Dear design office,

We supply practical kits to schools and training workshops. For next year's electronics course we need a small desktop robot arm with four servos, driven by hand from its own joystick controller. We expect to sell 2,000 kits a year. Pupils solder the controller and build the arm themselves, so they must manage with screwdrivers, a small spanner and a soldering iron, without glue. They should be able to see how every joint works.

The exercise is to move metal pegs of up to 20 g, up to 10 mm across and at least 20 mm tall. The pegs stand on the desk, on marks along an arc of 170 mm radius about the arm's turning axis. The arm must turn through at least 150 degrees. With the arm raised, the grip should reach at least 190 mm from that axis. A peg must stay upright while it is carried, without the pupil having to correct it.

The stand and its controls must fit on 180 x 120 mm of desk; the arm may swing out beyond that. The finished arm should weigh less than 300 g, because we post the kits. Pupils lean on things, so allow for 30 N pressed down on a joystick.

It is used indoors, in lessons, for short moves with pauses between them. Our classrooms have 5 V, 2 A current-limited plug supplies with a 5.5 x 2.1 mm plug, centre positive, and the controller must take that plug.

Parts and materials for one kit should cost us no more than 25 euros. We have no preference for how the pieces are made or where they come from.

Kind regards,
Purchasing, school kits

The designer's answer:

**What a 20 g peg asks of the arm**

The peg weighs 0.020 × 9.81 = 0.196 N. The hard cases are full reach, where the peg's lever is longest, and a peg on the desk at 170 mm, where the gripper must come down low without touching the desk. The third case is a 30 N thumb on a joystick.

The price and the 5 V supply point to 9 g hobby servos with plastic gears. Each stalls at 0.18 N m. I allow 0.12 N m for a move and 0.06 N m for long holds.

**Keeping the elbow motor off the elbow**

The simplest arm has a servo at each joint. At 216 mm reach the peg is 202 mm from the shoulder, which takes 0.196 × 0.202 = 0.040 N m. Gripper, forearm and upper arm bring this to about 0.10 N m by estimate, and a servo at the elbow adds 0.007. Almost nothing of the 0.12 is left for acceleration.

So both servos sit on the turret walls. The left one turns a 36 mm crank, and an 81 mm rod pulls the forearm's 36 mm tail. The estimate falls to 0.08 N m at the shoulder and 0.07 at the elbow, each at the worst place the controller allows.

The price is a linkage with dead centres. In work the controller keeps the crank at least 10 degrees behind the rod's line and the rod at least 35 degrees off the tail's line. Only the parked pose lies past the crank's dead centre.

**Keeping the peg upright**

A further servo at the wrist would exceed the four asked for, and add mass at the worst place. Two parallelograms do the job with flat bars. A rear rod runs from the right wall to a triangle on the elbow axis, and a front rod runs from the triangle to the gripper. Upper arm, forearm and both rods are 81 mm between pins, and the short sides of each parallelogram match, so the gripper keeps its attitude in every position.

**Link length and the desk**

The shoulder axis stands 77.5 mm above the desk. With the shoulder at 13 degrees and the forearm 73 degrees down, the wrist is 18 mm above the desk and the grip is 13.6 + 78.9 + 23.7 + 55.6 = 172 mm out. At that height the gripper's lowest screw head clears the desk by 2.6 mm. The fingers' undersides are then 10.7 mm up, low enough for a 20 mm peg.

**One clear sheet for 31 pieces**

The arm has 26 different flat shapes. Moulding them would need 26 cavities, which 2,000 kits a year at this price cannot carry. Printed pieces would hide the joints. All are therefore laser-cut from 3 mm clear acrylic; only the turret floor is drilled afterwards, for two 1.7 mm pilots.

The joints follow from the sheet. Tabs have 0.2 mm play in their slots. Where a screw meets a sheet's edge, a trapped nut takes the thread. Where sheets are screwed face to face, an M3 screw passes a 3.2 mm hole in one piece and forms its thread in a 2.7 mm hole in the next. A pivot screw is run down until it seats, then turned back 140 degrees: 0.5 × 140/360 = 0.19 mm of end play, whatever the sheet's real thickness. Moving layers follow each other at 3.1 mm, which leaves 0.1 mm between their faces.

Three levers take the servos' stock horns. The horn's arm lies in a seat engraved 0.3 mm deep, and one 2 mm screw pins it.

**The turret on one servo**

The base servo hangs in a square plate on four 25 mm standoffs. A double horn under the turret floor carries everything above. A turntable bearing would be stiffer, but it costs money and parts, so the servo's own bush is the only bearing. At full reach it takes an overturning moment of about 0.11 N m.

The moving parts have an inertia of about 0.002 kg m² at full reach, so 0.12 N m gives roughly 60 rad/s² before friction. That is ample: the controller's limit of 150 degrees a second, 2.6 rad/s, is reached in 2.6/60 = 0.04 s.

**Jaws that still press when shut**

Two toothed jaws mesh, so one servo moves both. A link pin on the right finger's own line, 11 mm from the pivot, would leave the link a lever of only 1.4 mm when shut. I put the pin on an ear 45 degrees off the finger, where the lever is 7.4 mm. With a 20 mm crank, 120 N mm gives 7.9 N in the link and 59 N mm for both jaws, or 0.94 N at each tip before friction. I estimate 0.7 N after it. Holding the peg with a friction of 0.3 takes 0.196/(2 × 0.3) = 0.33 N. At the long-hold 0.06 N m the jaws keep only about 0.35 N, too close on an estimate: for long carries they need a facing with more friction.

**Stand and controller**

The base plate is 158.8 × 96.7 mm. The controller stands on it on 12 mm standoffs: FR4, with through-hole parts that pupils can solder. It has two thumb sticks, four lamps with their resistors, a socketed, ready-programmed chip, four servo headers, a supply capacitor and the 5.5 × 2.1 jack. Straight on 5 V a lamp would draw more than its 20 mA; 330 ohms hold it to about (5 − 2)/330 = 0.009 A. The capacitor, 470 µF, stands behind the jack and softens the dips in the chip's supply when a servo starts.

A 30 N thumb puts about 20 N on the board's front standoffs, which have no feet under them. The base plate's bending moment there is 20 × 89 × 56.5/145.5 = 690 N mm. If only half the width carries it, the stress is about 10 MPa. The narrowest section is beside the diamond opening under the arm, where 7.8 N × 31 mm = 241 N mm on one strip 12.8 mm wide gives about 13 MPa. Even trebled at a hole's edge, both stay under half of acrylic's bending strength, about 100 MPa.

**Bought parts and leads**

Servos with horns, sticks, connectors, chip, resistors, capacitor, standoffs, feet and screws are stock items. The servo leads are 300 mm long and hang free in loops; the gripper's passes a window in the upper arm's web and gets a 150 mm extension.

**Building and repair**

The base comes first. The gripper and the turret with its arm are built lying on the bench, which spares the base servo's gears. The arm then goes onto the base spline, and one M2 screw from above holds it. Its driver shaft must be under 4 mm, as the inner support stands 2.1 mm from the axis. Removing that screw frees the arm for repair once its leads are unplugged.

**Check against the brief**

- Peg of 20 g: motor torque is enough for moves by estimate, 0.08 of 0.12 N m, but not for long holds everywhere; grip to be tested, above all with 10 mm pegs, where the jaws form a wedge.
- Pegs on the 170 mm arc: met by geometry, as at desk level the grip covers about 160 to 183 mm; how much of the 2.6 mm above the desk the turret's lean takes up is to be tested.
- Reach 190 mm: met, 216 mm.
- Turning 150 degrees: met, 180.
- Upright peg: level by geometry; the tilt from 0.2 mm of play at the rod pins is to be tested.
- Stand within 180 × 120 mm: met, 159 × 97, or 101 wide with both sticks pushed outwards, without the supply's plug.
- Mass under 300 g: about 260 g estimated; to be weighed.
- 30 N on a stick: the base plate bears it by the stress above; its sag and the bought stick itself are to be tested.
- Supply: the jack fits; the board's tracks, not in the model yet, must take its centre contact to plus; normal moves on 2 A are to be tested. Four stalled servos would draw 2.8 A, which the supply's own limit holds to 2 A; it does not protect a single stalled servo, which draws 0.7 A, and that need is missed so far.
- No glue, visible joints: met, by screws, solder and clear sheet. Tools: met for screws and nuts; lamps, resistors and capacitor must come with legs cut short, or pupils need cutters.
- 25 euros: not costed; all parts must be priced for 2,000 kits before release. Laser-cut sheet, plastic-gear servos and the missing turntable bearing serve it.

These weak spots stay open. With a peg, the motors' worst places are for passing through, as 0.08 N m at the shoulder and 0.07 at the elbow exceed the long-hold limit; the controller must still get a time limit for pausing there. The turret leans within the play of its servo; if that uses up the 2.6 mm, it needs the turntable bearing. With a peg at full side reach only about 0.02 N m keeps the far feet down, so the feet have tapped sockets for screwing the arm to a table; the buyer must say whether schools can do that, or the feet must stand wider apart. Threads in the sheet are 3 mm long at most and strip if forced. There is no stop button or fuse; pulling the plug stops the arm. A jammed servo turns 5 × 0.7 = 3.5 W into heat and can burn fingers. Before release the board must get a resettable fuse in each servo's plus line. The holes for the four fuses are there, but their rating has to be worked out. Small fuses of this kind add an ohm or more, and at a move's 0.7 × 0.12/0.18 = 0.47 A each ohm takes about 0.5 V from the servo, and speed with it. Pressing on a peg loads the gripper's servo much like a jam, so tests must show that the fuse outlasts normal moves and a peg's whole carry, yet trips before a jammed servo is too hot to touch; a tripped fuse may let the arm sink or the peg drop. The model still lacks the fuses.

design.py (build123d, millimetres) builds the pieces and their assembly, and ends with product, the parts list, where each made piece names the folder of its shop programs. Its other words: bodies: what moves as one, the first standing still; joins: how the copies of a body hold; joints: a tree, each at 0 in the pose drawn; holds_by: the pair that keeps a setting, or hand, or load; loops: pins that close a linkage; couples: gears, screws, belts and cables; cables: drawn only; order: each copy with the way it comes from, and how far; show: about six seconds of the product at work; carries: the load of its use; yearly: how many are made in a year; spec: the ratings, loads, sizes and flows of such a product; drives: what moves each axis; tools: tool points with their payload. Part 1 of 2:

FILE: design.py
"""Four-servo desktop arm kit in laser-cut acrylic, with its joystick controller."""
import math

from build123d import *


# ---------------------------------------------------------------- pose
YAW = 63  # turret, to the left of straight ahead
SHOULDER = 31  # upper arm above level
CRANK = 30  # elbow crank above level, pointing ahead
JAW = 26  # each jaw, from shut

# ---------------------------------------------------------------- the controller's limits
YAW_RANGE, SHOULDER_RANGE, CRANK_RANGE = (-90, 90), (10, 130), (25, 185)
FOREARM_RANGE = (-88, 10)
PAST_LINE = 10  # the crank stays so far behind the drive rod's line, so that the elbow always follows its stick one way
ROD_OFF = 35  # the drive rod stays so far off the line of the forearm's tail, folded or stretched
FOLD = 20  # the forearm stays so far off the upper arm, which keeps the gripper clear of bars and web
WRIST_LOW = 18  # the wrist stays so high above the table
WRIST_AHEAD, WRIST_ABOVE = 46, 58  # and so far ahead of the base axis, or so high above the turret's floor: the gripper's crank clears the wall
JAW_OPEN, JAW_SQUEEZE = 100, 8  # each jaw; the servo runs on past shut, to take up the play of pins and teeth

# ---------------------------------------------------------------- sheet, holes and joints
T = 3  # acrylic sheet
PLAY = 0.2  # tab in its slot
TAB_LEAD = 0.5  # lead-in on the corners of a tab
GAP = 0.1  # end play on each face of a moving piece
LAYER = T + GAP
CLEAR = 3.2  # an M3 screw passes, or is the pin
PILOT = 2.7  # an M3 screw forms its own thread; wide, as acrylic is brittle
FINE_HOLE = 2.2  # a 2 mm screw passes
ENGRAVED = 0.3  # depth of the seats that the laser engraves
NUT_AF, NUT_H = 5.5, 2.4  # ISO 4032 M3
NUT_IN, NUT_SLOT = 3, 8.5  # nut's seat and slot's end, from the shoulder

# ---------------------------------------------------------------- SG90 servo; z = 0 under its ears
SERVO_L, SERVO_W = 22.8, 12.2
SERVO_DOWN, SERVO_UP = 17.5, 6.8
SERVO_OFF = 5.3  # output from the middle of the case
EAR_SPAN, EAR_T, EAR_PITCH, EAR_HOLE = 32.3, 2.5, 27.8, 2
BOSS_D, BOSS_TOP, IDLER_D, IDLER_AT = 11.6, 10.8, 5.6, 6.6
CASE_SEAMS = (-13.5, -1.5)
CASE_SCREWS = (20.4, 9.8)
PANEL, PANEL_AT = (5.5, 9.5, 0.3), 12.8  # sunk in the lid, beyond the gear covers
SPLINE_D, SPLINE_TEETH, SPLINE_TOP = 4.8, 21, 14
OUTPUT_FOOT, OUTPUT_THREAD = 8, 5
WIRE, LEAD_Z = 1.2, -14.5
WINDOW_L, WINDOW_W = SERVO_L + 0.5, SERVO_W + 0.5
NOTCH_L, NOTCH_W = 2, 5  # lets the lead pass
HUB_D, HUB_H = 7, 4  # the hub of the SG90's stock horns, single and double alike
HUB_SOCKET, HUB_RECESS = 2, (4.6, 1)  # for the spline, and for the centre screw's head
HUB_FOOT = SPLINE_TOP - HUB_SOCKET
HORN_TOP = HUB_FOOT + HUB_H
HUB_SEAT = HORN_TOP - HUB_RECESS[1]
HORN_T, HORN_REACH, HORN_TIP_R, HORN_ROOT_R = 1.5, 15, 2, 3
HORN_HOLES, HORN_SCREW_AT = (6, 8, 10), 13
LEVER_Z = HORN_TOP - HORN_T + ENGRAVED - T  # a lever lies between the servo and the single horn's arm, which is let into it
SEAT_L = HORN_REACH + HORN_TIP_R + PLAY  # that seat
SEAT_ROOT = HORN_ROOT_R + PLAY / 2
SEAT_END = SEAT_ROOT - (HORN_ROOT_R - HORN_TIP_R) * SEAT_L / HORN_REACH
TAPPER_D, TAPPER_PILOT, TAPPER_HEAD = 2, 1.6, (3.6, 1.4)
FLOOR_SCREW_L, LEVER_SCREW_L = 6, 4.5
FLOOR_PILOT = 1.7  # wider than in the horns, as acrylic is brittle
COLLAR_L, COLLAR_W, COLLAR_SCREWS = 40, 26, 19.2

# ---------------------------------------------------------------- base; x = y = 0 amid the arm's standoffs
POST_AF = 4.7
FOOT_H, FOOT_STUD, BOARD_POST_H, ARM_POST_H = 8, 6, 12, 25
FOOT_SOCKET = 5  # tapped, for screwing the arm to a table
BASE_FRONT, BASE_FRONT_R, BASE_REAR_R = -41, 9, 3
DIAMOND, DIAMOND_R = 52, 3
ARM_POSTS, SERVO_PLATE, SERVO_PLATE_R = 45, 51.5, 3
FRONT_FOOT_X = -31
BOARD_X, BOARD_L, BOARD_W, BOARD_T, BOARD_R = 86.2, 63.2, 96.7, 1.6, 3
BOARD_HOLES = (56.5, 90.5)
BASE_REAR = BOARD_X + BOARD_L / 2
BASE_TOP = FOOT_H + T
SERVO_PLATE_Z = BASE_TOP + ARM_POST_H
BOARD_Z = BASE_TOP + BOARD_POST_H
ARM_POST_XY = [(i * ARM_POSTS / 2, j * ARM_POSTS / 2) for i in (-1, 1) for j in (-1, 1)]
BOARD_POST_XY = [(BOARD_X + i * BOARD_HOLES[0] / 2, j * BOARD_HOLES[1] / 2) for i in (-1, 1) for j in (-1, 1)]
FRONT_FOOT_XY = [(FRONT_FOOT_X, j * BOARD_HOLES[1] / 2) for j in (-1, 1)]

# ---------------------------------------------------------------- controller; from the middle of the board
PITCH, PIN = 2.54, 0.64  # 0.1 inch headers
HEADER_H, HEADER_PIN_H, PLUG_H, LEG = 2.5, 6, 14, 3
HEADER_XY = [(-25.2, 16.8 - k * 9.6) for k in range(4)]  # base, shoulder, elbow, gripper
STICK_XY = [(-9.2, 33.7), (-9.2, -33.7)]
STICK_W, STICK_H, STICK_PIVOT, STICK_TILT = 16, 10.5, 7, 23
STICK_BALL_R, STICK_STEM_R = 3, 2
POT_R, POT_T, POT_LEG_AT, POT_LEG_PITCH = 4.8, 3.2, 9.6, 2.5
STICK_TABS = (13.6, 14.6)
DOME_R, DOME_WALL, DOME_RIM_R, NECK_R = 14, 1.2, 13, 4.5
THUMB_R, THUMB_UNDER, THUMB_RIM, THUMB_TOP = 10, 24.5, 26.5, 29.3
POT_LEGS = [[(k * POT_LEG_PITCH, -POT_LEG_AT) for k in (-1, 0, 1)], [(POT_LEG_AT, k * POT_LEG_PITCH) for k in (-1, 0, 1)]]
TAB_LEGS = [(i * STICK_TABS[0] / 2, j * STICK_TABS[1] / 2) for i in (-1, 1) for j in (-1, 1)]
LEG_HOLE, TAB_HOLE, LAMP_HOLE, CHIP_HOLE = 1, 1.4, 0.9, 0.8
CHIP_XY, CHIP_ROWS, CHIP_PINS = (-10.9, 0), 7.62, 14  # DIP-28 of JEDEC MS-001, rows 0.3 inch apart
CHIP_L, CHIP_W, CHIP_H, CHIP_LEG = 35, 6.6, 3.3, (0.25, 0.46)
SOCKET_W, SOCKET_H, CHIP_Z = 10, 3.8, 4.3
LAMP_XY = [(-0.2, 5.9 - k * 6.5) for k in range(4)]
LAMP_D, LAMP_H, LAMP_FLANGE = 5, 8.6, (5.8, 1)
RESISTOR_XY = [(12, y) for _, y in LAMP_XY]  # each beside its lamp
RESISTOR_L, RESISTOR_D, RESISTOR_PITCH = 6.3, 2.3, 4 * PITCH
CAPACITOR_XY, CAPACITOR_D, CAPACITOR_H, CAPACITOR_PITCH = (20, 24), 8, 12, 3.5
THIN_LEG = 0.5  # of resistors and capacitor
FUSE_XY, FUSE_PITCH = [(24, y) for _, y in LAMP_XY], 2 * PITCH  # holes only, as the fuses' rating is open
JACK_XY, JACK_W, JACK_H, JACK_FACE = (20, 34), 9, 11, 3.5  # for the 5.5 x 2.1 plug of IEC 60130-10
JACK_BACK, JACK_MOUTH, JACK_AXIS, JACK_BARREL, JACK_BORE, JACK_PIN = -0.7, 13.7, 6.5, 8, 6.3, 2
JACK_LEGS, JACK_SLOT = [((0, 0), 0), ((0, 6), 0), ((-4.7, 3), 90)], (3, 1)

# ---------------------------------------------------------------- the gripper lead's extension
COUPLING_XY = (42, 22)  # its socket and the servo's plug lie on the base plate

# ---------------------------------------------------------------- turret; x ahead, y left, z = 0 under the floor
WALL_Y = 26.8  # outer face of each wall
WALL_IN = WALL_Y - T
WALL_X, WALL_FOOT, WALL_R = 30.5, -3, 3
LEFT_WALL_TOP, LEFT_WALL_R = 41.5, 11
RIGHT_WALL_FRONT, RIGHT_WALL_REAR, ROD_LUG_R = 38, 37, 4
MEMBER_X, MEMBER_H, MEMBER_TAB = 26.3, 17, 5.3
FLOOR_X = MEMBER_X - LAYER + T / 2
FLOOR_TAB_X, FLOOR_TAB = 17.2, 10.5
TIE_SLOT_X, TIE_SLOT = 20, (3.2, 9.5)
AXIS_Z = 28  # both side servos
SHOULDER_X, CRANK_X = 13.6, -15.6
SUPPORT_R, SUPPORT_TAB = 5.5, 9
SUPPORT_ARCH, SUPPORT_FOOT = (24, 3.5), 7.5

# ---------------------------------------------------------------- linkage
LINK = 81  # upper arm, forearm and all three rods
TAIL = CRANK_L = 36  # the left forearm's tail, and the elbow crank
REAR_PIN, FRONT_PIN = (-37, 18), (8, 18)  # short sides of the two parallelograms
ROD_W, UPPER_W, BOSS_R = 8, 11, 6.4
TRIANGLE_R, TRIANGLE_EDGES = 4, (17, 76, 60)  # hollow edges: front, top, rear
LEFT_TABS, RIGHT_TABS = ((10.5, 19), (66, 72)), ((20, 26), (64, 72))
WEB_TAB = T - 0.3  # the web's tabs end below the bars' outer faces, which the forearms sweep
LEFT_WEB_SCREW, RIGHT_WEB_SCREW = 33, 49
WEB_WINDOWS = ((24.5, 7, 9), (61.5, 13, 12))  # middle, length, width

# left face of each layer, from the levers on the two side servos
CRANK_Y = WALL_Y + EAR_T - LEVER_Z
RIGHT_UPPER_Y = T - CRANK_Y
RIGHT_FORE_Y = RIGHT_UPPER_Y - LAYER
TRIANGLE_Y = RIGHT_FORE_Y - LAYER
DRIVE_ROD_Y = CRANK_Y - LAYER
LEFT_FORE_Y = DRIVE_ROD_Y - LAYER
LEFT_UPPER_Y = LEFT_FORE_Y - LAYER
SUPPORT_Y = LEFT_UPPER_Y - LAYER
WEB_W = LEFT_UPPER_Y - T - RIGHT_UPPER_Y
ARM_Y = RIGHT_UPPER_Y + WEB_W / 2  # middle of web and gripper

# ---------------------------------------------------------------- gripper; origin amid the wrist axis
GRIP_L, GRIP_W, GRIP_R = 35.5, 25.5, 3
GRIP_SCREWS = (29, 18.5)  # the front pair stands clear of the right lug's lever
LUG_L = 13
LUG_ARMS = 22  # between the plates
LUG_Y = WEB_W / 2 - GAP  # outer face of each lug
RELIEF_W = 2.2  # engraved way for the wrist screws
WASHER_D, WASHER_T = 6, 1  # lets a wrist screw fill its lug and stop short of the servo
JAW_X, JAW_Y = 24.3, 9
MODULE, TEETH, PRESSURE_ANGLE, BACKLASH = 1.5, 12, 25, 0.25
TIP_R, ROOT_R = 10.4, 7.1
JAW_W, JAW_KNEE, JAW_CROOK, JAW_L, JAW_NOSE = 6, 24, 21.5, 35.3, 1.5
SERRATIONS, SERRATION_PITCH, SERRATION_DEPTH = 4, 2, 1
JAW_PIN, EAR_ANGLE, GRIP_CRANK_L, GRIP_LINK_L = 11, 45, 20, 25  # the crank keeps its pin's head outside the right forearm
SMALL_BAR_W, SMALL_END_R = 6, 3.5
PLATE_Z = EAR_T / 2  # the ears lie between the two plates
JAW_Z = -PLATE_Z - T - LAYER
GRIP_LINK_Z = JAW_Z - LAYER
GRIP_CRANK_Z = PLATE_Z - LEVER_Z - T

UP = (Align.CENTER, Align.CENTER, Align.MIN)
DOWN = (Align.CENTER, Align.CENTER, Align.MAX)


# ================================================================ plane geometry
def polar(r, angle, origin=(0, 0)):
    return (origin[0] + r * math.cos(math.radians(angle)), origin[1] + r * math.sin(math.radians(angle)))


def heading(a, b):
    return math.degrees(math.atan2(b[1] - a[1], b[0] - a[0]))


def meet(a, ra, b, rb):
    """The point ra from a and rb from b, on the right of the way from a to b."""
    d = math.dist(a, b)
    return polar(ra, heading(a, b) - math.degrees(math.acos((ra**2 + d**2 - rb**2) / (2 * ra * d))), a)


def touch(point, centre, r, side):
    """Where a line from point touches a circle; side 1 or -1 picks the line."""
    return polar(r, heading(centre, point) + side * math.degrees(math.acos(r / math.dist(point, centre))), centre)


# ================================================================ features that the flat pieces share
def holes(d, *points):
    with Locations(*points):
        Circle(d / 2, mode=Mode.SUBTRACT)


def slots(length, height, *points):
    """Slots for tabs of that size."""
    with Locations(*points):
        Rectangle(length + PLAY, height + PLAY, mode=Mode.SUBTRACT)


def lead_in(sketch, axis):
    """Chamfers the tabs that stand furthest out along the axis."""
    rows = sketch.vertices().group_by(axis)
    chamfer([*rows[0], *rows[-1]], TAB_LEAD)


def nut_slot(point, angle):
    """A way for a screw that runs in from a shoulder, crossed by the pocket for its nut."""
    with Locations(Location(point, angle)):
        Rectangle(NUT_SLOT, CLEAR, align=(Align.MIN, Align.CENTER), mode=Mode.SUBTRACT)
        with Locations((NUT_IN, 0)):
            Rectangle(NUT_H + PLAY, NUT_AF + PLAY, align=(Align.MIN, Align.CENTER), mode=Mode.SUBTRACT)


def servo_window(x, y, hole):
    """The window for a servo's case, between the two collar screws."""
    with Locations((x, y)):
        Rectangle(WINDOW_L, WINDOW_W, mode=Mode.SUBTRACT)
    holes(hole, (x, y - COLLAR_SCREWS / 2), (x, y + COLLAR_SCREWS / 2))


def bar(start, end, width):
    """A round-ended bar along x."""
    SlotCenterPoint(((start + end) / 2, 0), (end, 0), width)


def taper(r0, length, r1, angle=0):
    """A lever from a hub at the origin to a smaller end, with straight flanks."""
    lean = math.degrees(math.acos((r0 - r1) / length))
    end = polar(length, angle)
    Circle(r0)
    with Locations(end):
        Circle(r1)
    Polygon(polar(r0, angle - lean), polar(r1, angle - lean, end), polar(r1, angle + lean, end), polar(r0, angle + lean), align=None)


def horn_holes():
    """The holes for a horn's hub, and for the screw that pins its arm."""
    holes(HUB_D + PLAY, (0, 0))
    holes(FINE_HOLE, (HORN_SCREW_AT, 0))


def horn_seat():
    """The engraved seat that keys a horn's arm to its lever."""
    with BuildSketch(Plane.XY.offset(T)) as seat:
        Polygon((0, -SEAT_ROOT), (SEAT_L, -SEAT_END), (SEAT_L, SEAT_END), (0, SEAT_ROOT), align=None)
    return seat.sketch


def wall_slots():
    """What both turret walls have for the floor and the cross members."""
    slots(FLOOR_TAB, T, (-FLOOR_TAB_X, T / 2), (FLOOR_TAB_X, T / 2))
    for x in (-MEMBER_X, MEMBER_X):
        slots(T, MEMBER_TAB, (x, MEMBER_TAB / 2), (x, MEMBER_H - MEMBER_TAB / 2))
        holes(CLEAR, (x, MEMBER_H / 2))


def gripper_window():
    """The servo's window, with notches for the wrist lugs and for the lead."""
    Rectangle(WINDOW_L, WINDOW_W, mode=Mode.SUBTRACT)
    slots(LUG_L, 2 * LUG_Y, (0, 0))
    Rectangle(WINDOW_L + 2 * NOTCH_L, NOTCH_W, mode=Mode.SUBTRACT)


def lug_cross():
    """The block that stands in both gripper plates, and the arms that they clamp."""
    Rectangle(LUG_L, EAR_T + 2 * T)
    Rectangle(LUG_ARMS, EAR_T)


def jaw_outline(side, first_tooth):
    """A toothed wheel with a cranked, serrated finger; side 1 is the left jaw."""
    pitch_r = MODULE * TEETH / 2
    base_r = pitch_r * math.cos(math.radians(PRESSURE_ANGLE))

    def half(r):  # half a tooth's angle on the involute
        involute = lambda a: math.tan(a) - a
        roll = involute(math.acos(base_r / pitch_r)) - involute(math.acos(base_r / max(r, base_r)))
        return math.degrees((math.pi * MODULE - BACKLASH) / (4 * pitch_r) + roll)

    with BuildSketch(mode=Mode.PRIVATE) as tooth:
        with BuildLine():
            for s in (-1, 1):
                Line((0, 0), polar(base_r, s * half(base_r)))
                ThreePointArc(*[polar(r, s * half(r)) for r in (base_r, pitch_r, TIP_R)])
            Line(polar(TIP_R, -half(TIP_R)), polar(TIP_R, half(TIP_R)))
        make_face()
    face = [(JAW_L - k * SERRATION_PITCH / 2, -JAW_Y + k % 2 * SERRATION_DEPTH) for k in range(2 * SERRATIONS + 1)]
    finger = [(0, JAW_W / 2), (JAW_KNEE, JAW_W / 2), (JAW_L, JAW_NOSE - JAW_Y), *face, (JAW_CROOK, -JAW_W / 2), (0, -JAW_W / 2)]
    angles = [a for k in range(TEETH) if 20 < (a := first_tooth + k * 360 / TEETH) < 340]
    with BuildSketch() as jaw:
        Circle(ROOT_R)
        with Locations(*[Rot(0, 0, a) for a in angles]):
            add(tooth.sketch)
        Polygon(*[(x, side * y) for x, y in finger[::-side]], align=None)
    return jaw.sketch


# ================================================================ base
def make_base_plate():
    with BuildPart() as plate:
        with BuildSketch() as outline:
            with Locations((BASE_FRONT, 0)):
                Rectangle(BASE_REAR - BASE_FRONT, BOARD_W, align=(Align.MIN, Align.CENTER))
            fillet(outline.vertices().group_by(Axis.X)[0], BASE_FRONT_R)
            fillet(outline.vertices().group_by(Axis.X)[-1], BASE_REAR_R)
            RectangleRounded(DIAMOND, DIAMOND, DIAMOND_R, rotation=45, mode=Mode.SUBTRACT)
            holes(CLEAR, *ARM_POST_XY, *BOARD_POST_XY, *FRONT_FOOT_XY)
        extrude(amount=T)
    return plate.part


def make_servo_plate():
    with BuildPart() as plate:
        with BuildSketch():
            RectangleRounded(SERVO_PLATE, SERVO_PLATE, SERVO_PLATE_R)
            servo_window(0, 0, PILOT)
            holes(CLEAR, *ARM_POST_XY)
        extrude(amount=T)
    return plate.part


def make_collar():
    with BuildPart() as collar:
        with BuildSketch():
            SlotOverall(COLLAR_L, COLLAR_W)
            servo_window(0, 0, CLEAR)
            with Locations((WINDOW_L / 2, 0)):
                Rectangle(2 * NOTCH_L, NOTCH_W, mode=Mode.SUBTRACT)
        extrude(amount=T)
    return collar.part


# ================================================================ turret
def make_turret_floor():
    with BuildPart() as floor:
        with BuildSketch() as outline:
            Rectangle(2 * FLOOR_X, 2 * WALL_IN - PLAY)
            with GridLocations(2 * FLOOR_TAB_X, 0, 2, 1):
                Rectangle(FLOOR_TAB, 2 * WALL_Y)
            lead_in(outline, Axis.Y)
            slots(2 * SUPPORT_FOOT, T, (-FLOOR_X, SUPPORT_Y - T / 2), (FLOOR_X, SUPPORT_Y - T / 2))
            holes(FINE_HOLE, (0, 0))  # the centre screw clamps the floor on the horn's hub
            holes(FLOOR_PILOT, (0, -HORN_SCREW_AT), (0, HORN_SCREW_AT))  # drilled, too fine for the laser
        extrude(amount=T)
    return floor.part


def make_left_wall():
    with BuildPart() as wall:
        with BuildSketch() as outline:
            with Locations((0, WALL_FOOT)):
                Rectangle(2 * WALL_X, LEFT_WALL_TOP - WALL_FOOT, align=(Align.CENTER, Align.MIN))
            fillet(outline.vertices().group_by(Axis.Y)[0], WALL_R)
            fillet(outline.vertices().group_by(Axis.Y)[-1], LEFT_WALL_R)
            wall_slots()
            servo_window(CRANK_X + SERVO_OFF, AXIS_Z, PILOT)
            with Locations((TIE_SLOT_X, AXIS_Z)):
                Rectangle(*TIE_SLOT, mode=Mode.SUBTRACT)
        extrude(amount=T)
    return wall.part


def make_right_wall():
    pin = (SHOULDER_X + REAR_PIN[0], AXIS_Z + REAR_PIN[1])
    front, rear = (WALL_X, RIGHT_WALL_FRONT), (-WALL_X, RIGHT_WALL_REAR)
    with BuildPart() as wall:
        with BuildSketch() as outline:
            Polygon((-WALL_X, WALL_FOOT), (WALL_X, WALL_FOOT), front, touch(front, pin, ROD_LUG_R, 1), touch(rear, pin, ROD_LUG_R, -1), rear, align=None)
            fillet(outline.vertices().filter_by(lambda v: v.Y < 0 or v.X > 0), WALL_R)
            with Locations(pin):
                Circle(ROD_LUG_R)
            holes(PILOT, pin)
            wall_slots()
            servo_window(SHOULDER_X - SERVO_OFF, AXIS_Z, PILOT)
            with Locations((-TIE_SLOT_X, AXIS_Z)):
                Rectangle(*TIE_SLOT, mode=Mode.SUBTRACT)
        extrude(amount=T)
    return wall.part


def make_cross_member():
    with BuildPart() as member:
        with BuildSketch() as outline:
            Rectangle(2 * WALL_Y, MEMBER_H)
            with GridLocations(2 * WALL_Y, 0, 2, 1):
                Rectangle(2 * T, MEMBER_H - 2 * MEMBER_TAB, mode=Mode.SUBTRACT)
            lead_in(outline, Axis.X)
            nut_slot((-WALL_IN, 0), 0)
            nut_slot((WALL_IN, 0), 180)
            slots(T, SUPPORT_TAB, (SUPPORT_Y - T / 2, 0))
        extrude(amount=T)
    return member.part


def make_support():
    pin = (SHOULDER_X, AXIS_Z)
    front, rear = (FLOOR_X, MEMBER_H), (-FLOOR_X, MEMBER_H)
    with BuildPart() as support:
        with BuildSketch() as outline:
            Polygon((-FLOOR_X, 0), (FLOOR_X, 0), front, touch(front, pin, SUPPORT_R, 1), pin, polar(SUPPORT_R, 200, pin), rear, align=None)
            with Locations(pin):
                Circle(SUPPORT_R)
            with Locations((0, MEMBER_H / 2)):
                Rectangle(2 * MEMBER_X + T, SUPPORT_TAB)
            lead_in(outline, Axis.X)
            Rectangle(2 * (FLOOR_X - SUPPORT_FOOT), 2 * T, mode=Mode.SUBTRACT)  # leaves two feet in the floor's notches
            Rectangle(SUPPORT_ARCH[0], 2 * (T + SUPPORT_ARCH[1]), mode=Mode.SUBTRACT)  # clears the horn's screw
            holes(CLEAR, pin)
        extrude(amount=T)
    return support.part


# ================================================================ arm
def make_left_upper_bar():
    with BuildPart() as upper:
        with BuildSketch():
            bar(0, LINK, UPPER_W)
            holes(PILOT, (0, 0), (LINK, 0))
            holes(CLEAR, (LEFT_WEB_SCREW, 0))
            for start, end in LEFT_TABS:
                slots(end - start, T, ((start + end) / 2, 0))
        extrude(amount=T)
    return upper.part


def make_right_upper_bar():
    seat = horn_seat()
    with BuildPart() as upper:
        with BuildSketch():
            bar(0, LINK, UPPER_W)
            horn_holes()
            holes(PILOT, (LINK, 0))
            holes(CLEAR, (RIGHT_WEB_SCREW, 0))
            for start, end in RIGHT_TABS:
                slots(end - start, T, ((start + end) / 2, 0))
        extrude(amount=T)
        extrude(seat, amount=-ENGRAVED, mode=Mode.SUBTRACT)
    return upper.part


def make_web():
    foot, head = LEFT_TABS[0][0], LEFT_TABS[-1][1]
    with BuildPart() as web:
        with BuildSketch() as outline:
            with Locations((foot, 0)):
                Rectangle(head - foot, WEB_W, align=(Align.MIN, Align.CENTER))
            for side, tabs in ((1, LEFT_TABS), (-1, RIGHT_TABS)):
                for start, end in tabs:
                    with Locations((start, side * WEB_W / 2)):
                        Rectangle(end - start, 2 * WEB_TAB, align=(Align.MIN, Align.CENTER))
            lead_in(outline, Axis.Y)
            holes(2 * (RIGHT_TABS[0][0] - foot - 1), (foot, -WEB_W / 2))  # room for the shoulder's horn
            nut_slot((LEFT_WEB_SCREW, WEB_W / 2), -90)
            nut_slot((RIGHT_WEB_SCREW, -WEB_W / 2), 90)
            for x, length, width in WEB_WINDOWS:
                with Locations((x, 0)):
                    RectangleRounded(length, width, 1.5, mode=Mode.SUBTRACT)
        extrude(amount=T)
    return web.part


def make_elbow_crank():
    seat = horn_seat()
    with BuildPart() as crank:
        with BuildSketch():
            taper(BOSS_R, CRANK_L, ROD_W / 2)
            horn_holes()
            holes(CLEAR, (CRANK_L, 0))
        extrude(amount=T)
        extrude(seat, amount=-ENGRAVED, mode=Mode.SUBTRACT)
    return crank.part


def make_drive_rod():
    with BuildPart() as rod:
        with BuildSketch():
            bar(0, LINK, ROD_W)
            holes(PILOT, (0, 0))
            holes(CLEAR, (LINK, 0))
        extrude(amount=T)
    return rod.part


def make_levelling_rod():
    with BuildPart() as rod:
        with BuildSketch():
            bar(0, LINK, ROD_W)
            holes(CLEAR, (0, 0), (LINK, 0))
        extrude(amount=T)
    return rod.part


def make_left_forearm():
    with BuildPart() as forearm:
        with BuildSketch():
            bar(-TAIL, LINK, ROD_W)
            Circle(BOSS_R)
            holes(PILOT, (-TAIL, 0))
            holes(CLEAR, (0, 0), (LINK, 0))
        extrude(amount=T)
    return forearm.part


def make_right_forearm():
    with BuildPart() as forearm:
        with BuildSketch():
            bar(0, LINK, ROD_W)
            Circle(BOSS_R)
            holes(CLEAR, (0, 0), (LINK, 0))
        extrude(amount=T)
    return forearm.part


def make_triangle():
    corners = [(0, 0), FRONT_PIN, REAR_PIN]
    sides = list(zip(corners, corners[1:] + corners[:1]))
    centres = [meet(a, r + TRIANGLE_R, b, r + TRIANGLE_R) for (a, b), r in zip(sides, TRIANGLE_EDGES)]
    ends = [[polar(TRIANGLE_R, heading(p, centre), p) for p in side] for side, centre in zip(sides, centres)]
    with BuildPart() as triangle:
        with BuildSketch():
            with BuildLine():
                for k, r in enumerate(TRIANGLE_EDGES):
                    RadiusArc(*ends[k], r)
                    RadiusArc(ends[k - 1][1], ends[k][0], -TRIANGLE_R)
            make_face()
            holes(CLEAR, (0, 0))
            holes(PILOT, FRONT_PIN, REAR_PIN)
        extrude(amount=T)
    return triangle.part


def make_spacer():
    with BuildPart() as spacer:
        with BuildSketch():
            Circle(BOSS_R)
            holes(CLEAR, (0, 0))
        extrude(amount=T)
    return spacer.part


# ================================================================ gripper
def make_gripper_plate():
    with BuildPart() as plate:
        with BuildSketch():
            RectangleRounded(GRIP_L, GRIP_W, GRIP_R)
            gripper_window()
            with GridLocations(*GRIP_SCREWS, 2, 2):
                Circle(CLEAR / 2, mode=Mode.SUBTRACT)
        extrude(amount=T)
        with Locations((0, 0, T)):
            Box(RELIEF_W, GRIP_W, ENGRAVED, align=DOWN, mode=Mode.SUBTRACT)
    return plate.part


def make_jaw_carrier():
    with BuildPart() as carrier:
        with BuildSketch():
            with Locations((-GRIP_L / 2, 0)):
                RectangleRounded(GRIP_L / 2 + JAW_X + GRIP_R, GRIP_W, GRIP_R, align=(Align.MIN, Align.CENTER))
            gripper_window()
            with GridLocations(*GRIP_SCREWS, 2, 2):
                Circle(PILOT / 2, mode=Mode.SUBTRACT)
            holes(CLEAR, (JAW_X, -JAW_Y), (JAW_X, JAW_Y))
        extrude(amount=T)
        with Locations((0, 0, T)):
            Box(RELIEF_W, GRIP_W, ENGRAVED, align=DOWN, mode=Mode.SUBTRACT)
    return carrier.part


def make_left_lug():
    with BuildPart() as lug:
        with BuildSketch() as outline:
            lug_cross()
            lead_in(outline, Axis.Y)
            holes(PILOT, (0, 0))
        extrude(amount=T)
    return lug.part


def make_right_lug():
    with BuildPart() as lug:
        with BuildSketch() as outline:
            lug_cross()
            lead_in(outline, Axis.Y)
            taper(SMALL_END_R, math.hypot(*FRONT_PIN), SMALL_END_R, heading((0, 0), FRONT_PIN))
            holes(PILOT, (0, 0), FRONT_PIN)
        extrude(amount=T)
    return lug.part


def make_left_jaw():
    outline = jaw_outline(1, 0)
    with BuildPart() as jaw:
        extrude(outline, amount=T, dir=(0, 0, 1))
        Hole(PILOT / 2)
    return jaw.part


def make_right_jaw():
    outline = jaw_outline(-1, 180 / TEETH)
    with BuildPart() as jaw:
        with BuildSketch():
            add(outline)
            taper(SMALL_END_R, JAW_PIN, SMALL_END_R, -EAR_ANGLE)
            holes(PILOT, (0, 0), polar(JAW_PIN, -EAR_ANGLE))
        extrude(amount=T)
    return jaw.part


def make_gripper_crank():
    seat = horn_seat()
    with BuildPart() as crank:
        with BuildSketch():
            taper(BOSS_R, GRIP_CRANK_L, SMALL_END_R)
            horn_holes()
            holes(PILOT, (GRIP_CRANK_L, 0))
        extrude(amount=T)
        extrude(seat, amount=-ENGRAVED, mode=Mode.SUBTRACT)
    return crank.part


def make_gripper_link():
    with BuildPart() as link:
        with BuildSketch():
            bar(0, GRIP_LINK_L, SMALL_BAR_W)
            with Locations((0, 0), (GRIP_LINK_L, 0)):
                Circle(SMALL_END_R)
            holes(CLEAR, (0, 0), (GRIP_LINK_L, 0))
        extrude(amount=T)
    return link.part


# ================================================================ controller
def make_board():
    with BuildPart() as board:
        with BuildSketch():
            RectangleRounded(BOARD_L, BOARD_W, BOARD_R)
            with GridLocations(*BOARD_HOLES, 2, 2):
                Circle(CLEAR / 2, mode=Mode.SUBTRACT)
            with Locations(*STICK_XY):
                holes(LEG_HOLE, *POT_LEGS[0], *POT_LEGS[1])
                holes(TAB_HOLE, *TAB_LEGS)
            with Locations(*HEADER_XY):
                holes(LEG_HOLE, (0, -PITCH), (0, 0), (0, PITCH))
            with Locations(*LAMP_XY):
                holes(LAMP_HOLE, (-PITCH / 2, 0), (PITCH / 2, 0))
            with Locations(*RESISTOR_XY):
                holes(LAMP_HOLE, (-RESISTOR_PITCH / 2, 0), (RESISTOR_PITCH / 2, 0))
            with Locations(CAPACITOR_XY):
                holes(LAMP_HOLE, (-CAPACITOR_PITCH / 2, 0), (CAPACITOR_PITCH / 2, 0))
            with Locations(*FUSE_XY):
                holes(LEG_HOLE, (-FUSE_PITCH / 2, 0), (FUSE_PITCH / 2, 0))
            with Locations(CHIP_XY), GridLocations(CHIP_ROWS, PITCH, 2, CHIP_PINS):
                Circle(CHIP_HOLE / 2, mode=Mode.SUBTRACT)
            with Locations(JACK_XY), Locations(*[Location(*leg) for leg in JACK_LEGS]):
                SlotOverall(*JACK_SLOT, mode=Mode.SUBTRACT)
        extrude(amount=BOARD_T)
    return board.part


# ================================================================ bought parts
def spline(play):
    """The section of the servo's 21-tooth output."""
    with BuildSketch() as section:
        Polygon(*[polar(SPLINE_D / 2 + play - k % 2 * 0.25, k * 180 / SPLINE_TEETH) for k in range(2 * SPLINE_TEETH)], align=None)
    return section.sketch


def make_servo_case():
    with BuildPart() as case:
        with BuildSketch(Plane.XY.offset(-SERVO_DOWN)):
            with Locations((-SERVO_OFF, 0)):
                RectangleRounded(SERVO_L, SERVO_W, 0.8)
        extrude(amount=SERVO_DOWN + SERVO_UP)
        chamfer(case.edges().group_by(Axis.Z)[0], 0.3)
        with BuildSketch(*[Plane.XY.offset(z) for z in CASE_SEAMS]):
            with Locations((-SERVO_OFF, 0)):
                Rectangle(SERVO_L + 1, SERVO_W + 1)
                RectangleRounded(SERVO_L - 0.4, SERVO_W - 0.4, 0.6, mode=Mode.SUBTRACT)
        extrude(amount=0.2, mode=Mode.SUBTRACT)
        with BuildSketch():  # ears, with their keyhole slots
            with Locations((-SERVO_OFF, 0)):
                RectangleRounded(EAR_SPAN, SERVO_W, 1)
                holes(EAR_HOLE, (-EAR_PITCH / 2, 0), (EAR_PITCH / 2, 0))
                with GridLocations(EAR_SPAN, 0, 2, 1):
                    Rectangle(EAR_SPAN - EAR_PITCH, 1.1, mode=Mode.SUBTRACT)
        extrude(amount=EAR_T)
        with BuildSketch(Plane.XY.offset(SERVO_UP)):  # covers of the output gear and the gear before it
            Circle(BOSS_D / 2)
            with Locations((-IDLER_AT, 0)):
                Circle(IDLER_D / 2)
        extrude(amount=BOSS_TOP - SERVO_UP)
        with Locations((0, 0, BOSS_TOP)):
            Hole(SPLINE_D / 2 + 0.04, BOSS_TOP - OUTPUT_FOOT)
        with Locations((-PANEL_AT, 0, SERVO_UP)):
            Box(*PANEL, align=DOWN, mode=Mode.SUBTRACT)
        with Locations((-SERVO_OFF, 0, -SERVO_DOWN)):  # the four case screws, sunk in the bottom
            with GridLocations(*CASE_SCREWS, 2, 2):
                Cylinder(0.85, 0.5, align=UP, mode=Mode.SUBTRACT)
                Box(1.2, 0.3, 0.9, align=UP, mode=Mode.SUBTRACT)
                Box(0.3, 1.2, 0.9, align=UP, mode=Mode.SUBTRACT)
        with Locations((SERVO_L / 2 - SERVO_OFF, 0, LEAD_Z)):  # the lead's outlet
            Box(2, 3 * WIRE + 0.4, WIRE + 0.4, mode=Mode.SUBTRACT)
    return case.part


def make_servo_output():
    section = spline(0)
    with BuildPart() as output:
        with Locations((0, 0, OUTPUT_FOOT)):
            Cylinder(SPLINE_D / 2, BOSS_TOP + PLAY - OUTPUT_FOOT, align=UP)
        extrude(Pos(0, 0, SPLINE_TOP) * section, amount=BOSS_TOP + PLAY - SPLINE_TOP)
        with Locations((0, 0, SPLINE_TOP)):
            Hole(1, OUTPUT_THREAD)  # M2
    return output.part


def make_horn(arms, screw_hole):
    """A stock horn with arms at those angles; the hole for a screw is sold like the others, and widened by it"""
    socket = spline(0.02)
    with BuildPart() as horn:
        with BuildSketch(Plane.XY.offset(HORN_TOP - HORN_T)):
            for angle in arms:
                taper(HORN_ROOT_R, HORN_REACH, HORN_TIP_R, angle)
            for angle in arms:
                holes(1, *[polar(r, angle) for r in HORN_HOLES])
                holes(screw_hole, polar(HORN_SCREW_AT, angle))
        extrude(amount=HORN_T)
        with Locations((0, 0, HUB_FOOT)):
            Cylinder(HUB_D / 2, HUB_H, align=UP)
        extrude(Pos(0, 0, HUB_FOOT) * socket, amount=HUB_SOCKET, mode=Mode.SUBTRACT)
        with Locations((0, 0, HORN_TOP)):
            CounterBoreHole(FINE_HOLE / 2, HUB_RECESS[0] / 2, HUB_RECESS[1])
    return horn.part


def make_single_horn():
    return make_horn([0], TAPPER_PILOT)


def make_double_horn():
    return make_horn([-90, 90], TAPPER_D + 0.1)


def make_screw(length, d=3, head_d=5.6, head_h=2.4, point=0.35):
    """A cross-recessed pan head screw; ISO 7045 M3 unless told otherwise."""
    r, rim = head_d / 2, 0.45 * head_h
    with BuildPart() as screw:
        with BuildSketch(Plane.XZ):
            with BuildLine():
                Polyline((0.57 * r, head_h), (0, head_h), (0, -length), (d / 2 - min(point, 0.35 * d), -length), (d / 2, point - length), (d / 2, 0), (r, 0), (r, rim))
                TangentArc((r, rim), (0.57 * r, head_h), tangent=(0, 1))
            make_face()
        revolve(axis=Axis.Z)
        with BuildSketch(Plane.XZ, Plane.YZ):
            Polygon((-0.55 * r, head_h), (-0.15 * r, 0.3 * head_h), (0.15 * r, 0.3 * head_h), (0.55 * r, head_h), align=None)
        extrude(amount=0.12 * d, both=True, mode=Mode.SUBTRACT)
    return screw.part


def make_nut():
    with BuildPart() as nut:
        Cylinder(0.58 * NUT_AF, NUT_H, align=UP)
        chamfer(nut.edges().filter_by(GeomType.CIRCLE), 0.34)
        with BuildSketch():
            RegularPolygon(NUT_AF / 2, 6, major_radius=False)
            holes(3, (0, 0))
        extrude(amount=NUT_H, mode=Mode.INTERSECT)
    return nut.part


def make_wrist_washer():
    with BuildPart() as washer:
        Cylinder(WASHER_D / 2, WASHER_T, align=UP)
        Hole(CLEAR / 2)
    return washer.part


def make_standoff(height):
    with BuildPart() as standoff:
        Cylinder(0.59 * POST_AF, height, align=UP)
        chamfer(standoff.edges().filter_by(GeomType.CIRCLE), 0.35)
        with BuildSketch():
            RegularPolygon(POST_AF / 2, 6, major_radius=False)
            holes(3, (0, 0))
        extrude(amount=height, mode=Mode.INTERSECT)
    return standoff.part


def make_foot():
    with BuildPart() as foot:
        Cylinder(0.59 * POST_AF, FOOT_H, align=UP)
        chamfer(foot.edges().filter_by(GeomType.CIRCLE), 0.35)
        with BuildSketch():
            RegularPolygon(POST_AF / 2, 6, major_radius=False)
        extrude(amount=FOOT_H, mode=Mode.INTERSECT)
        Cylinder(1.5, FOOT_SOCKET, align=UP, mode=Mode.SUBTRACT)
        with Locations((0, 0, FOOT_H)):
            Cylinder(1.5, FOOT_STUD, align=UP)
        chamfer(foot.edges().group_by(Axis.Z)[-1], 0.3)
    return foot.part


def make_stick_body():
    tilt = math.radians(STICK_TILT)
    throat, rise = STICK_STEM_R / math.cos(tilt) + 0.03, STICK_H - STICK_PIVOT
    with BuildPart() as body:
        with BuildSketch():
            RectangleRounded(STICK_W, STICK_W, 1)
        extrude(amount=STICK_H)
        for face in (Plane.XZ, Plane.YZ):  # the two potentiometers, with their slotted rotors
            with BuildSketch(face.offset(STICK_W / 2)):
                Rectangle(2 * POT_R, STICK_PIVOT, align=(Align.CENTER, Align.MIN))
                with Locations((0, STICK_PIVOT)):
                    Circle(POT_R)
            extrude(amount=POT_T)
            with BuildSketch(face.offset(STICK_W / 2 + POT_T)):
                with Locations((0, STICK_PIVOT)):
                    Circle(2.6)
                    Circle(2, mode=Mode.SUBTRACT)
                    Rectangle(0.8, 3)
            extrude(amount=-0.5, mode=Mode.SUBTRACT)
        with Locations((0, 0, STICK_PIVOT)):
            Sphere(STICK_BALL_R + 0.05, mode=Mode.SUBTRACT)
            Cone(throat, throat + rise * math.tan(tilt), rise, align=UP, mode=Mode.SUBTRACT)
        with Locations(*POT_LEGS[0], *POT_LEGS[1]):
            Cylinder(LEG_HOLE / 2 - 0.1, LEG, align=DOWN)
        with Locations(*TAB_LEGS):
            Cylinder(TAB_HOLE / 2 - 0.15, LEG, align=DOWN)
    return body.part


def make_stick_cap():
    """The lever with its thumb cap; the origin is its pivot."""
    on = lambda sphere, r: (r, math.sqrt(sphere**2 - r**2))
    inner = DOME_R - DOME_WALL
    under, rim, top = (z - STICK_PIVOT for z in (THUMB_UNDER, THUMB_RIM, THUMB_TOP))
    lip = on(DOME_R, DOME_RIM_R)
    inner_lip = (math.sqrt(inner**2 - lip[1] ** 2), lip[1])
    with BuildPart() as cap:
        with BuildSketch(Plane.XZ):
            with BuildLine():
                RadiusArc((0, -STICK_BALL_R), (STICK_BALL_R, 0), -STICK_BALL_R)
                RadiusArc((STICK_BALL_R, 0), on(STICK_BALL_R, STICK_STEM_R), -STICK_BALL_R)
                Line(on(STICK_BALL_R, STICK_STEM_R), on(inner, STICK_STEM_R))
                RadiusArc(on(inner, STICK_STEM_R), inner_lip, inner)
                Line(inner_lip, lip)
                RadiusArc(lip, on(DOME_R, NECK_R + 1), -DOME_R)
                RadiusArc(on(DOME_R, NECK_R + 1), (NECK_R + 1, under), 3)
                Line((NECK_R + 1, under), (THUMB_R - 1, under + 0.5))
                RadiusArc((THUMB_R - 1, under + 0.5), (THUMB_R - 0.5, rim + 0.5), -1.2)
                TangentArc((0, top), (THUMB_R - 0.5, rim + 0.5), tangent=(1, 0))
                Line((0, top), (0, -STICK_BALL_R))
            make_face()
        revolve(axis=Axis.Z)
    return cap.part


def make_servo_header():
    with BuildPart() as header:
        Box(PITCH, 3 * PITCH, HEADER_H, align=UP)
        with Locations((0, 0, -LEG)):
            with GridLocations(0, PITCH, 1, 3):
                Box(PIN, PIN, LEG + HEADER_H + HEADER_PIN_H, align=UP)
    return header.part


def make_servo_plug():
    with BuildPart() as plug:
        Box(PITCH, 3 * PITCH + 0.2, PLUG_H, align=UP)
        with GridLocations(0, PITCH, 1, 3):
            Box(PIN - 0.02, PIN - 0.02, HEADER_PIN_H + 0.5, align=UP, mode=Mode.SUBTRACT)
        with Locations((PITCH / 2, 0, PLUG_H / 2)):  # windows of the contacts' latches
            with GridLocations(0, PITCH, 1, 3):
                Box(0.8, 1.5, 3, mode=Mode.SUBTRACT)
    return plug.part


def make_extension_socket():
    """The extension's far end: a housing like a plug's, with the three pins of a header."""
    with BuildPart() as socket:
        Box(PITCH, 3 * PITCH + 0.2, PLUG_H, align=DOWN)
        with GridLocations(0, PITCH, 1, 3):
            Box(PIN, PIN, HEADER_PIN_H, align=UP)
        with Locations((PITCH / 2, 0, -PLUG_H / 2)):  # windows of the contacts' latches
            with GridLocations(0, PITCH, 1, 3):
                Box(0.8, 1.5, 3, mode=Mode.SUBTRACT)
    return socket.part


def make_lamp():
    with BuildPart() as lamp:
        Cylinder(LAMP_FLANGE[0] / 2, LAMP_FLANGE[1], align=UP)
        Cylinder(LAMP_D / 2, LAMP_H - LAMP_D / 2, align=UP)
        with Locations((0, 0, LAMP_H - LAMP_D / 2)):
            Sphere(LAMP_D / 2, arc_size1=0, align=UP)
        with GridLocations(PITCH, 0, 2, 1):
            Box(0.5, 0.5, LEG, align=DOWN)
    return lamp.part


def make_lamp_resistor():
    """It lies on the board along x, with its legs bent down."""
    with BuildPart() as resistor:
        with Locations((0, 0, RESISTOR_D / 2)):
            Cylinder(RESISTOR_D / 2, RESISTOR_L, rotation=(0, 90, 0))
            Box(RESISTOR_PITCH + THIN_LEG, THIN_LEG, THIN_LEG)
        with Locations((0, 0, -LEG)):
            with GridLocations(RESISTOR_PITCH, 0, 2, 1):
                Box(THIN_LEG, THIN_LEG, LEG + (RESISTOR_D + THIN_LEG) / 2, align=UP)
    return resistor.part


def make_supply_capacitor():
    with BuildPart() as capacitor:
        Cylinder(CAPACITOR_D / 2, CAPACITOR_H, align=UP)
        chamfer(capacitor.edges().group_by(Axis.Z)[-1], 0.4)
        with GridLocations(CAPACITOR_PITCH, 0, 2, 1):
            Box(THIN_LEG, THIN_LEG, LEG, align=DOWN)
    return capacitor.part


def make_power_jack():
    """The origin is at its centre contact's leg, and the mouth looks along y."""
    with BuildPart() as jack:
        with BuildSketch(Plane.XZ.offset(-JACK_BACK)):
            Rectangle(JACK_W, JACK_AXIS, align=(Align.CENTER, Align.MIN))
            with Locations((0, JACK_AXIS)):
                Circle(JACK_BARREL / 2)
        extrude(amount=JACK_BACK - JACK_MOUTH)
        with Locations((0, JACK_MOUTH - JACK_FACE / 2, 0)):
            Box(JACK_W, JACK_FACE, JACK_H, align=UP)
        with BuildSketch(Plane.XZ.offset(-JACK_MOUTH)):
            with Locations((0, JACK_AXIS)):
                Circle(JACK_BORE / 2)
                Circle(JACK_PIN / 2, mode=Mode.SUBTRACT)
        extrude(amount=9.5, mode=Mode.SUBTRACT)
        with Locations(*[Location((*xy, -LEG), angle) for xy, angle in JACK_LEGS]):
            Box(JACK_SLOT[0] - 0.6, JACK_SLOT[1] - 0.4, 2 * LEG, align=UP)
    return jack.part


def make_chip_socket():
    with BuildPart() as socket:
        with BuildSketch():
            Rectangle(SOCKET_W, CHIP_PINS * PITCH)
            with GridLocations(0, CHIP_PINS * PITCH / 2 - 1, 1, 2):
                Rectangle(4, CHIP_PINS * PITCH / 2 - 3, mode=Mode.SUBTRACT)
        extrude(amount=SOCKET_H)
        with GridLocations(CHIP_ROWS, PITCH, 2, CHIP_PINS):
            Box(*CHIP_LEG, LEG, align=DOWN)
            with Locations((0, 0, SOCKET_H)):
                Box(CHIP_LEG[0] - 0.02, CHIP_LEG[1], LEG, align=DOWN, mode=Mode.SUBTRACT)
    return socket.part


def make_chip_legs():
    """The chip's lead frame: broad shoulders, and pins that enter the socket."""
    middle, (thick, wide) = CHIP_Z + CHIP_H / 2, CHIP_LEG
    with BuildPart() as legs:
        with Locations((0, 0, middle)):
            Box(2, (CHIP_PINS - 1) * PITCH, thick, align=DOWN)
            with GridLocations(0, PITCH, 1, CHIP_PINS):
                Box(CHIP_ROWS, 3 * wide, thick, align=DOWN)
            with GridLocations(CHIP_ROWS, PITCH, 2, CHIP_PINS):
                Box(thick, 3 * wide, middle - SOCKET_H, align=DOWN)
                Box(thick, wide, middle - SOCKET_H + LEG - 0.5, align=DOWN)
    return legs.part


def make_chip():
    legs = make_chip_legs()
    with BuildPart() as chip:
        with Locations((0, 0, CHIP_Z)):
            Box(CHIP_W, CHIP_L, CHIP_H, align=UP)
        chamfer(chip.edges().group_by(Axis.Z)[-1], 0.3)
        with Locations((0, CHIP_L / 2, CHIP_Z + CHIP_H)):  # notch at pin 1
            Hole(1, 0.8)
        add(legs, mode=Mode.SUBTRACT)
    return chip.part


# ================================================================ where the links stand
SHOULDER_AT, CRANK_AT = (SHOULDER_X, AXIS_Z), (CRANK_X, AXIS_Z)
GRIP_AXIS_AT, RIGHT_JAW_AT = (-SERVO_OFF, 0), (JAW_X, -JAW_Y)
TURRET_Z = SERVO_PLATE_Z - EAR_T + HORN_TOP


def five_bar(shoulder, crank_angle):
    """Where the elbow, the crank's pin and the forearm's tail stand."""
    elbow, pin = polar(LINK, shoulder, SHOULDER_AT), polar(CRANK_L, crank_angle, CRANK_AT)
    return elbow, pin, meet(elbow, TAIL, pin, LINK)


def commanded(shoulder, crank_angle):
    """Whether the controller lets the arm work with shoulder and crank at these angles."""
    try:
        elbow, pin, tail = five_bar(shoulder, crank_angle)
    except ValueError:  # the drive rod does not reach
        return False
    rod, fore = heading(pin, tail), heading(tail, elbow)
    ahead, above = polar(LINK, fore, elbow)
    return (SHOULDER_RANGE[0] <= shoulder <= SHOULDER_RANGE[1] and rod + PAST_LINE <= crank_angle <= CRANK_RANGE[1]
            and FOREARM_RANGE[0] <= fore <= FOREARM_RANGE[1] and ROD_OFF <= rod - fore <= 180 - ROD_OFF
            and shoulder - fore <= 180 - FOLD and TURRET_Z + above >= WRIST_LOW and (ahead >= WRIST_AHEAD or above >= WRIST_ABOVE))


def jaw_pin(jaw):
    """Where the link's pin in the right jaw stands with the jaws so far open."""
    return polar(JAW_PIN, -jaw - EAR_ANGLE, RIGHT_JAW_AT)


def grip_pin(jaw):
    """Where the gripper crank's pin stands then."""
    return meet(GRIP_AXIS_AT, GRIP_CRANK_L, jaw_pin(jaw), GRIP_LINK_L)


def grip_travel(jaw):
    """Degrees of the gripper servo from the pose to that opening."""
    return heading(GRIP_AXIS_AT, grip_pin(JAW)) - heading(GRIP_AXIS_AT, grip_pin(jaw))


def swung(frame, at, angle):
    """A link that is pinned at (x, z) of frame and raised by angle."""
    return frame * Pos(at[0], 0, at[1]) * Rot(0, -angle, 0)


def upright(frame, y):
    """A flat piece that stands in frame's x-z plane, with its left face at y."""
    return frame * Pos(0, y, 0) * Rot(90, 0, 0)


def from_left(frame, x, y, z=0):
    """A screw whose head is on the left."""
    return frame * Pos(x, y, z) * Rot(-90, 0, 0)


def from_right(frame, x, y, z=0):
    return frame * Pos(x, y, z) * Rot(90, 0, 0)


def from_below(frame, x, y, z):
    return frame * Pos(x, y, z) * Rot(180, 0, 0)


ELBOW_AT, CRANK_PIN_AT, TAIL_AT = five_bar(SHOULDER, CRANK)
FOREARM = heading(TAIL_AT, ELBOW_AT)

world = Location()
board_top = Pos(BOARD_X, 0, BOARD_Z + BOARD_T)
base_servo = Pos(SERVO_OFF, 0, SERVO_PLATE_Z - EAR_T)
base_horn = base_servo * Rot(0, 0, 180 + YAW)
turret = base_horn * Pos(0, 0, HORN_TOP)
upper = swung(turret, SHOULDER_AT, SHOULDER)
crank = swung(turret, CRANK_AT, CRANK)
drive_rod = swung(turret, CRANK_PIN_AT, heading(CRANK_PIN_AT, TAIL_AT))
rear_lug = swung(turret, SHOULDER_AT, 0) * Pos(REAR_PIN[0], 0, REAR_PIN[1])
rear_rod = swung(rear_lug, (0, 0), SHOULDER)
triangle = swung(turret, ELBOW_AT, 0)
forearm = swung(turret, ELBOW_AT, FOREARM)
front_rod = swung(triangle, FRONT_PIN, FOREARM)
wrist = swung(turret, polar(LINK, FOREARM, ELBOW_AT), 0) * Pos(0, ARM_Y, 0)
left_jaw = wrist * Pos(JAW_X, JAW_Y, JAW_Z) * Rot(0, 0, JAW)
right_jaw = wrist * Pos(JAW_X, -JAW_Y, JAW_Z) * Rot(0, 0, -JAW)
grip_crank = wrist * Pos(*GRIP_AXIS_AT, 0) * Rot(0, 0, heading(GRIP_AXIS_AT, grip_pin(JAW)))
grip_link = wrist * Pos(*grip_pin(JAW), GRIP_LINK_Z) * Rot(0, 0, heading(grip_pin(JAW), jaw_pin(JAW)))

# servos and their outputs, in the order base, shoulder, elbow, gripper
servos = [
    base_servo,
    from_left(turret, SHOULDER_X, -WALL_Y - EAR_T, AXIS_Z),
    from_right(turret, CRANK_X, WALL_Y + EAR_T, AXIS_Z) * Rot(0, 0, 180),
    from_below(wrist, -SERVO_OFF, 0, PLATE_Z) * Rot(0, 0, 180),
]
outputs = [base_horn, from_left(upper, 0, -WALL_Y - EAR_T), from_right(crank, 0, WALL_Y + EAR_T), from_below(grip_crank, 0, 0, PLATE_Z)]
members = [turret * Pos(x - T / 2, 0, MEMBER_H / 2) * Plane.YZ.location for x in (MEMBER_X, -MEMBER_X)]

frame_screws = [  # walls to cross members: right front, right rear, left front, left rear; then the web's two
    *[from_right(turret, x, -WALL_Y, MEMBER_H / 2) for x in (MEMBER_X, -MEMBER_X)],
    *[from_left(turret, x, WALL_Y, MEMBER_H / 2) for x in (MEMBER_X, -MEMBER_X)],
    from_right(upper, RIGHT_WEB_SCREW, RIGHT_UPPER_Y - T) * Rot(0, 0, 90),
    from_left(upper, LEFT_WEB_SCREW, LEFT_UPPER_Y) * Rot(0, 0, 90),
]
levers = [place * Pos(0, 0, LEVER_Z) for place in outputs[1:]]  # right upper bar, elbow crank, gripper crank
plugs = [*[board_top * Pos(x, y, HEADER_H) for x, y in HEADER_XY],
         Location(Plane((*COUPLING_XY, BASE_TOP + PITCH / 2), x_dir=(0, 0, 1), z_dir=(0, 1, 0)))]  # the fifth is the gripper servo's own
wrist_pins = [from_left(forearm, LINK, LEFT_FORE_Y + GAP), from_right(forearm, LINK, RIGHT_FORE_Y - LAYER)]

if __name__ == "__main__":
    screw = {length: make_screw(length) for length in (6, 8, 10, 12)}
    floor_screw, lever_screw = make_screw(FLOOR_SCREW_L, TAPPER_D, *TAPPER_HEAD, 1.2), make_screw(LEVER_SCREW_L, TAPPER_D, *TAPPER_HEAD, 0.2)
    nut, foot, collar, rod, spacer = make_nut(), make_foot(), make_collar(), make_levelling_rod(), make_spacer()
    arm_post, board_post = make_standoff(ARM_POST_H), make_standoff(BOARD_POST_H)
    case, output, horn, horn_screw = make_servo_case(), make_servo_output(), make_single_horn(), make_screw(5, 2, 4, 1.6, 0.25)
    member, board_screw, washer = make_cross_member(), make_screw(6, 3, 5.5, 1), make_wrist_washer()
    stick, cap, header, plug = make_stick_body(), make_stick_cap(), make_servo_header(), make_servo_plug()
    lamp, resistor, chip_place = make_lamp(), make_lamp_resistor(), board_top * Pos(*CHIP_XY, 0)
    assembly = Compound(children=[
        Pos(0, 0, FOOT_H) * make_base_plate(),  # Base plate-1
        *[Pos(x, y, 0) * foot for x, y in FRONT_FOOT_XY + BOARD_POST_XY[2:]],  # Foot
        *[Pos(x, y, BASE_TOP) * nut for x, y in FRONT_FOOT_XY],  # Foot nut
        *[Pos(x, y, BASE_TOP) * arm_post for x, y in ARM_POST_XY],  # Arm standoff
        *[Pos(x, y, BASE_TOP) * board_post for x, y in BOARD_POST_XY],  # Board standoff
        *[from_below(world, x, y, FOOT_H) * screw[8] for x, y in ARM_POST_XY + BOARD_POST_XY[:2]],  # Base screw
        Pos(0, 0, SERVO_PLATE_Z) * make_servo_plate(),  # Servo plate-1
        *[Pos(x, y, SERVO_PLATE_Z + T) * screw[8] for x, y in ARM_POST_XY],  # Plate screw
        Pos(BOARD_X, 0, BOARD_Z) * make_board(),  # Board-1
        *[Pos(x, y, BOARD_Z + BOARD_T) * board_screw for x, y in BOARD_POST_XY],  # Board screw
        *[board_top * Pos(x, y, 0) * stick for x, y in STICK_XY],  # Thumb stick
        *[board_top * Pos(x, y, STICK_PIVOT) * cap for x, y in STICK_XY],  # Thumb cap
        *[board_top * Pos(x, y, 0) * header for x, y in HEADER_XY],  # Servo header
        *[place * plug for place in plugs],  # Servo plug
        plugs[-1] * make_extension_socket(),  # Extension socket-1
        *[board_top * Pos(x, y, 0) * lamp for x, y in LAMP_XY],  # Lamp
        *[board_top * Pos(x, y, 0) * resistor for x, y in RESISTOR_XY],  # Resistor
        board_top * Pos(*CAPACITOR_XY, 0) * make_supply_capacitor(),  # Capacitor-1
        board_top * Pos(*JACK_XY, 0) * make_power_jack(),  # Power jack-1
        chip_place * make_chip_socket(),  # Chip socket-1
        chip_place * make_chip(),  # Chip-1
        chip_place * make_chip_legs(),  # Chip legs-1
        *[place * case for place in servos],  # Servo case
        *[place * output for place in outputs],  # Servo output
        base_horn * make_double_horn(),  # Double horn-1
        *[place * horn for place in outputs[1:]],  # Single horn
        turret * Pos(0, 0, T) * make_screw(8, 2, 4, 1.6, 0.25),  # Turret screw-1
        *[place * Pos(0, 0, HUB_SEAT) * horn_screw for place in outputs[1:]],  # Horn screw
        *[from_below(base_horn, 0, y, HORN_TOP - HORN_T) * floor_screw for y in (-HORN_SCREW_AT, HORN_SCREW_AT)],  # Floor screw
        *[from_below(place, HORN_SCREW_AT, 0, 0) * lever_screw for place in levers],  # Lever screw
        *[place * Pos(-SERVO_OFF, 0, -T) * collar for place in servos[:3]],  # Collar
        *[from_below(place, -SERVO_OFF, j * COLLAR_SCREWS / 2, -T) * screw[10] for place in servos[:3] for j in (-1, 1)],  # Collar screw
        turret * make_turret_floor(),  # Turret floor-1
        upright(turret, WALL_Y) * make_left_wall(),  # Left wall-1
        upright(turret, -WALL_IN) * make_right_wall(),  # Right wall-1
        *[place * member for place in members],  # Cross member
        upright(turret, SUPPORT_Y) * make_support(),  # Support-1
        *[place * screw[10] for place in frame_screws],  # Frame screw
        *[place * Pos(0, 0, -T - NUT_IN - NUT_H) * nut for place in frame_screws],  # Frame nut
        upright(upper, LEFT_UPPER_Y) * make_left_upper_bar(),  # Left upper bar-1
        levers[0] * make_right_upper_bar(),  # Right upper bar-1
        upper * Pos(0, ARM_Y, -T / 2) * make_web(),  # Web-1
        levers[1] * make_elbow_crank(),  # Elbow crank-1
        upright(drive_rod, DRIVE_ROD_Y) * make_drive_rod(),  # Drive rod-1
        upright(rear_rod, RIGHT_FORE_Y) * rod,  # Levelling rod-1
        upright(front_rod, RIGHT_UPPER_Y) * rod,  # Levelling rod-2
        upright(rear_lug, TRIANGLE_Y) * spacer,  # Spacer-1
        upright(front_rod, RIGHT_FORE_Y) * spacer,  # Spacer-2
        upright(triangle, TRIANGLE_Y) * make_triangle(),  # Triangle-1
        upright(forearm, LEFT_FORE_Y) * make_left_forearm(),  # Left forearm-1
        upright(forearm, RIGHT_FORE_Y) * make_right_forearm(),  # Right forearm-1
        from_below(wrist, 0, 0, PLATE_Z + T) * make_gripper_plate(),  # Gripper plate-1
        wrist * Pos(0, 0, -PLATE_Z - T) * make_jaw_carrier(),  # Jaw carrier-1
        upright(wrist, LUG_Y) * make_left_lug(),  # Left lug-1
        upright(wrist, T - LUG_Y) * make_right_lug(),  # Right lug-1
        *[wrist * Pos(i * GRIP_SCREWS[0] / 2, j * GRIP_SCREWS[1] / 2, PLATE_Z + T) * screw[8] for i in (-1, 1) for j in (-1, 1)],  # Gripper screw
        left_jaw * make_left_jaw(),  # Left jaw-1
        right_jaw * make_right_jaw(),  # Right jaw-1
        levers[2] * make_gripper_crank(),  # Gripper crank-1
        grip_link * make_gripper_link(),  # Gripper link-1
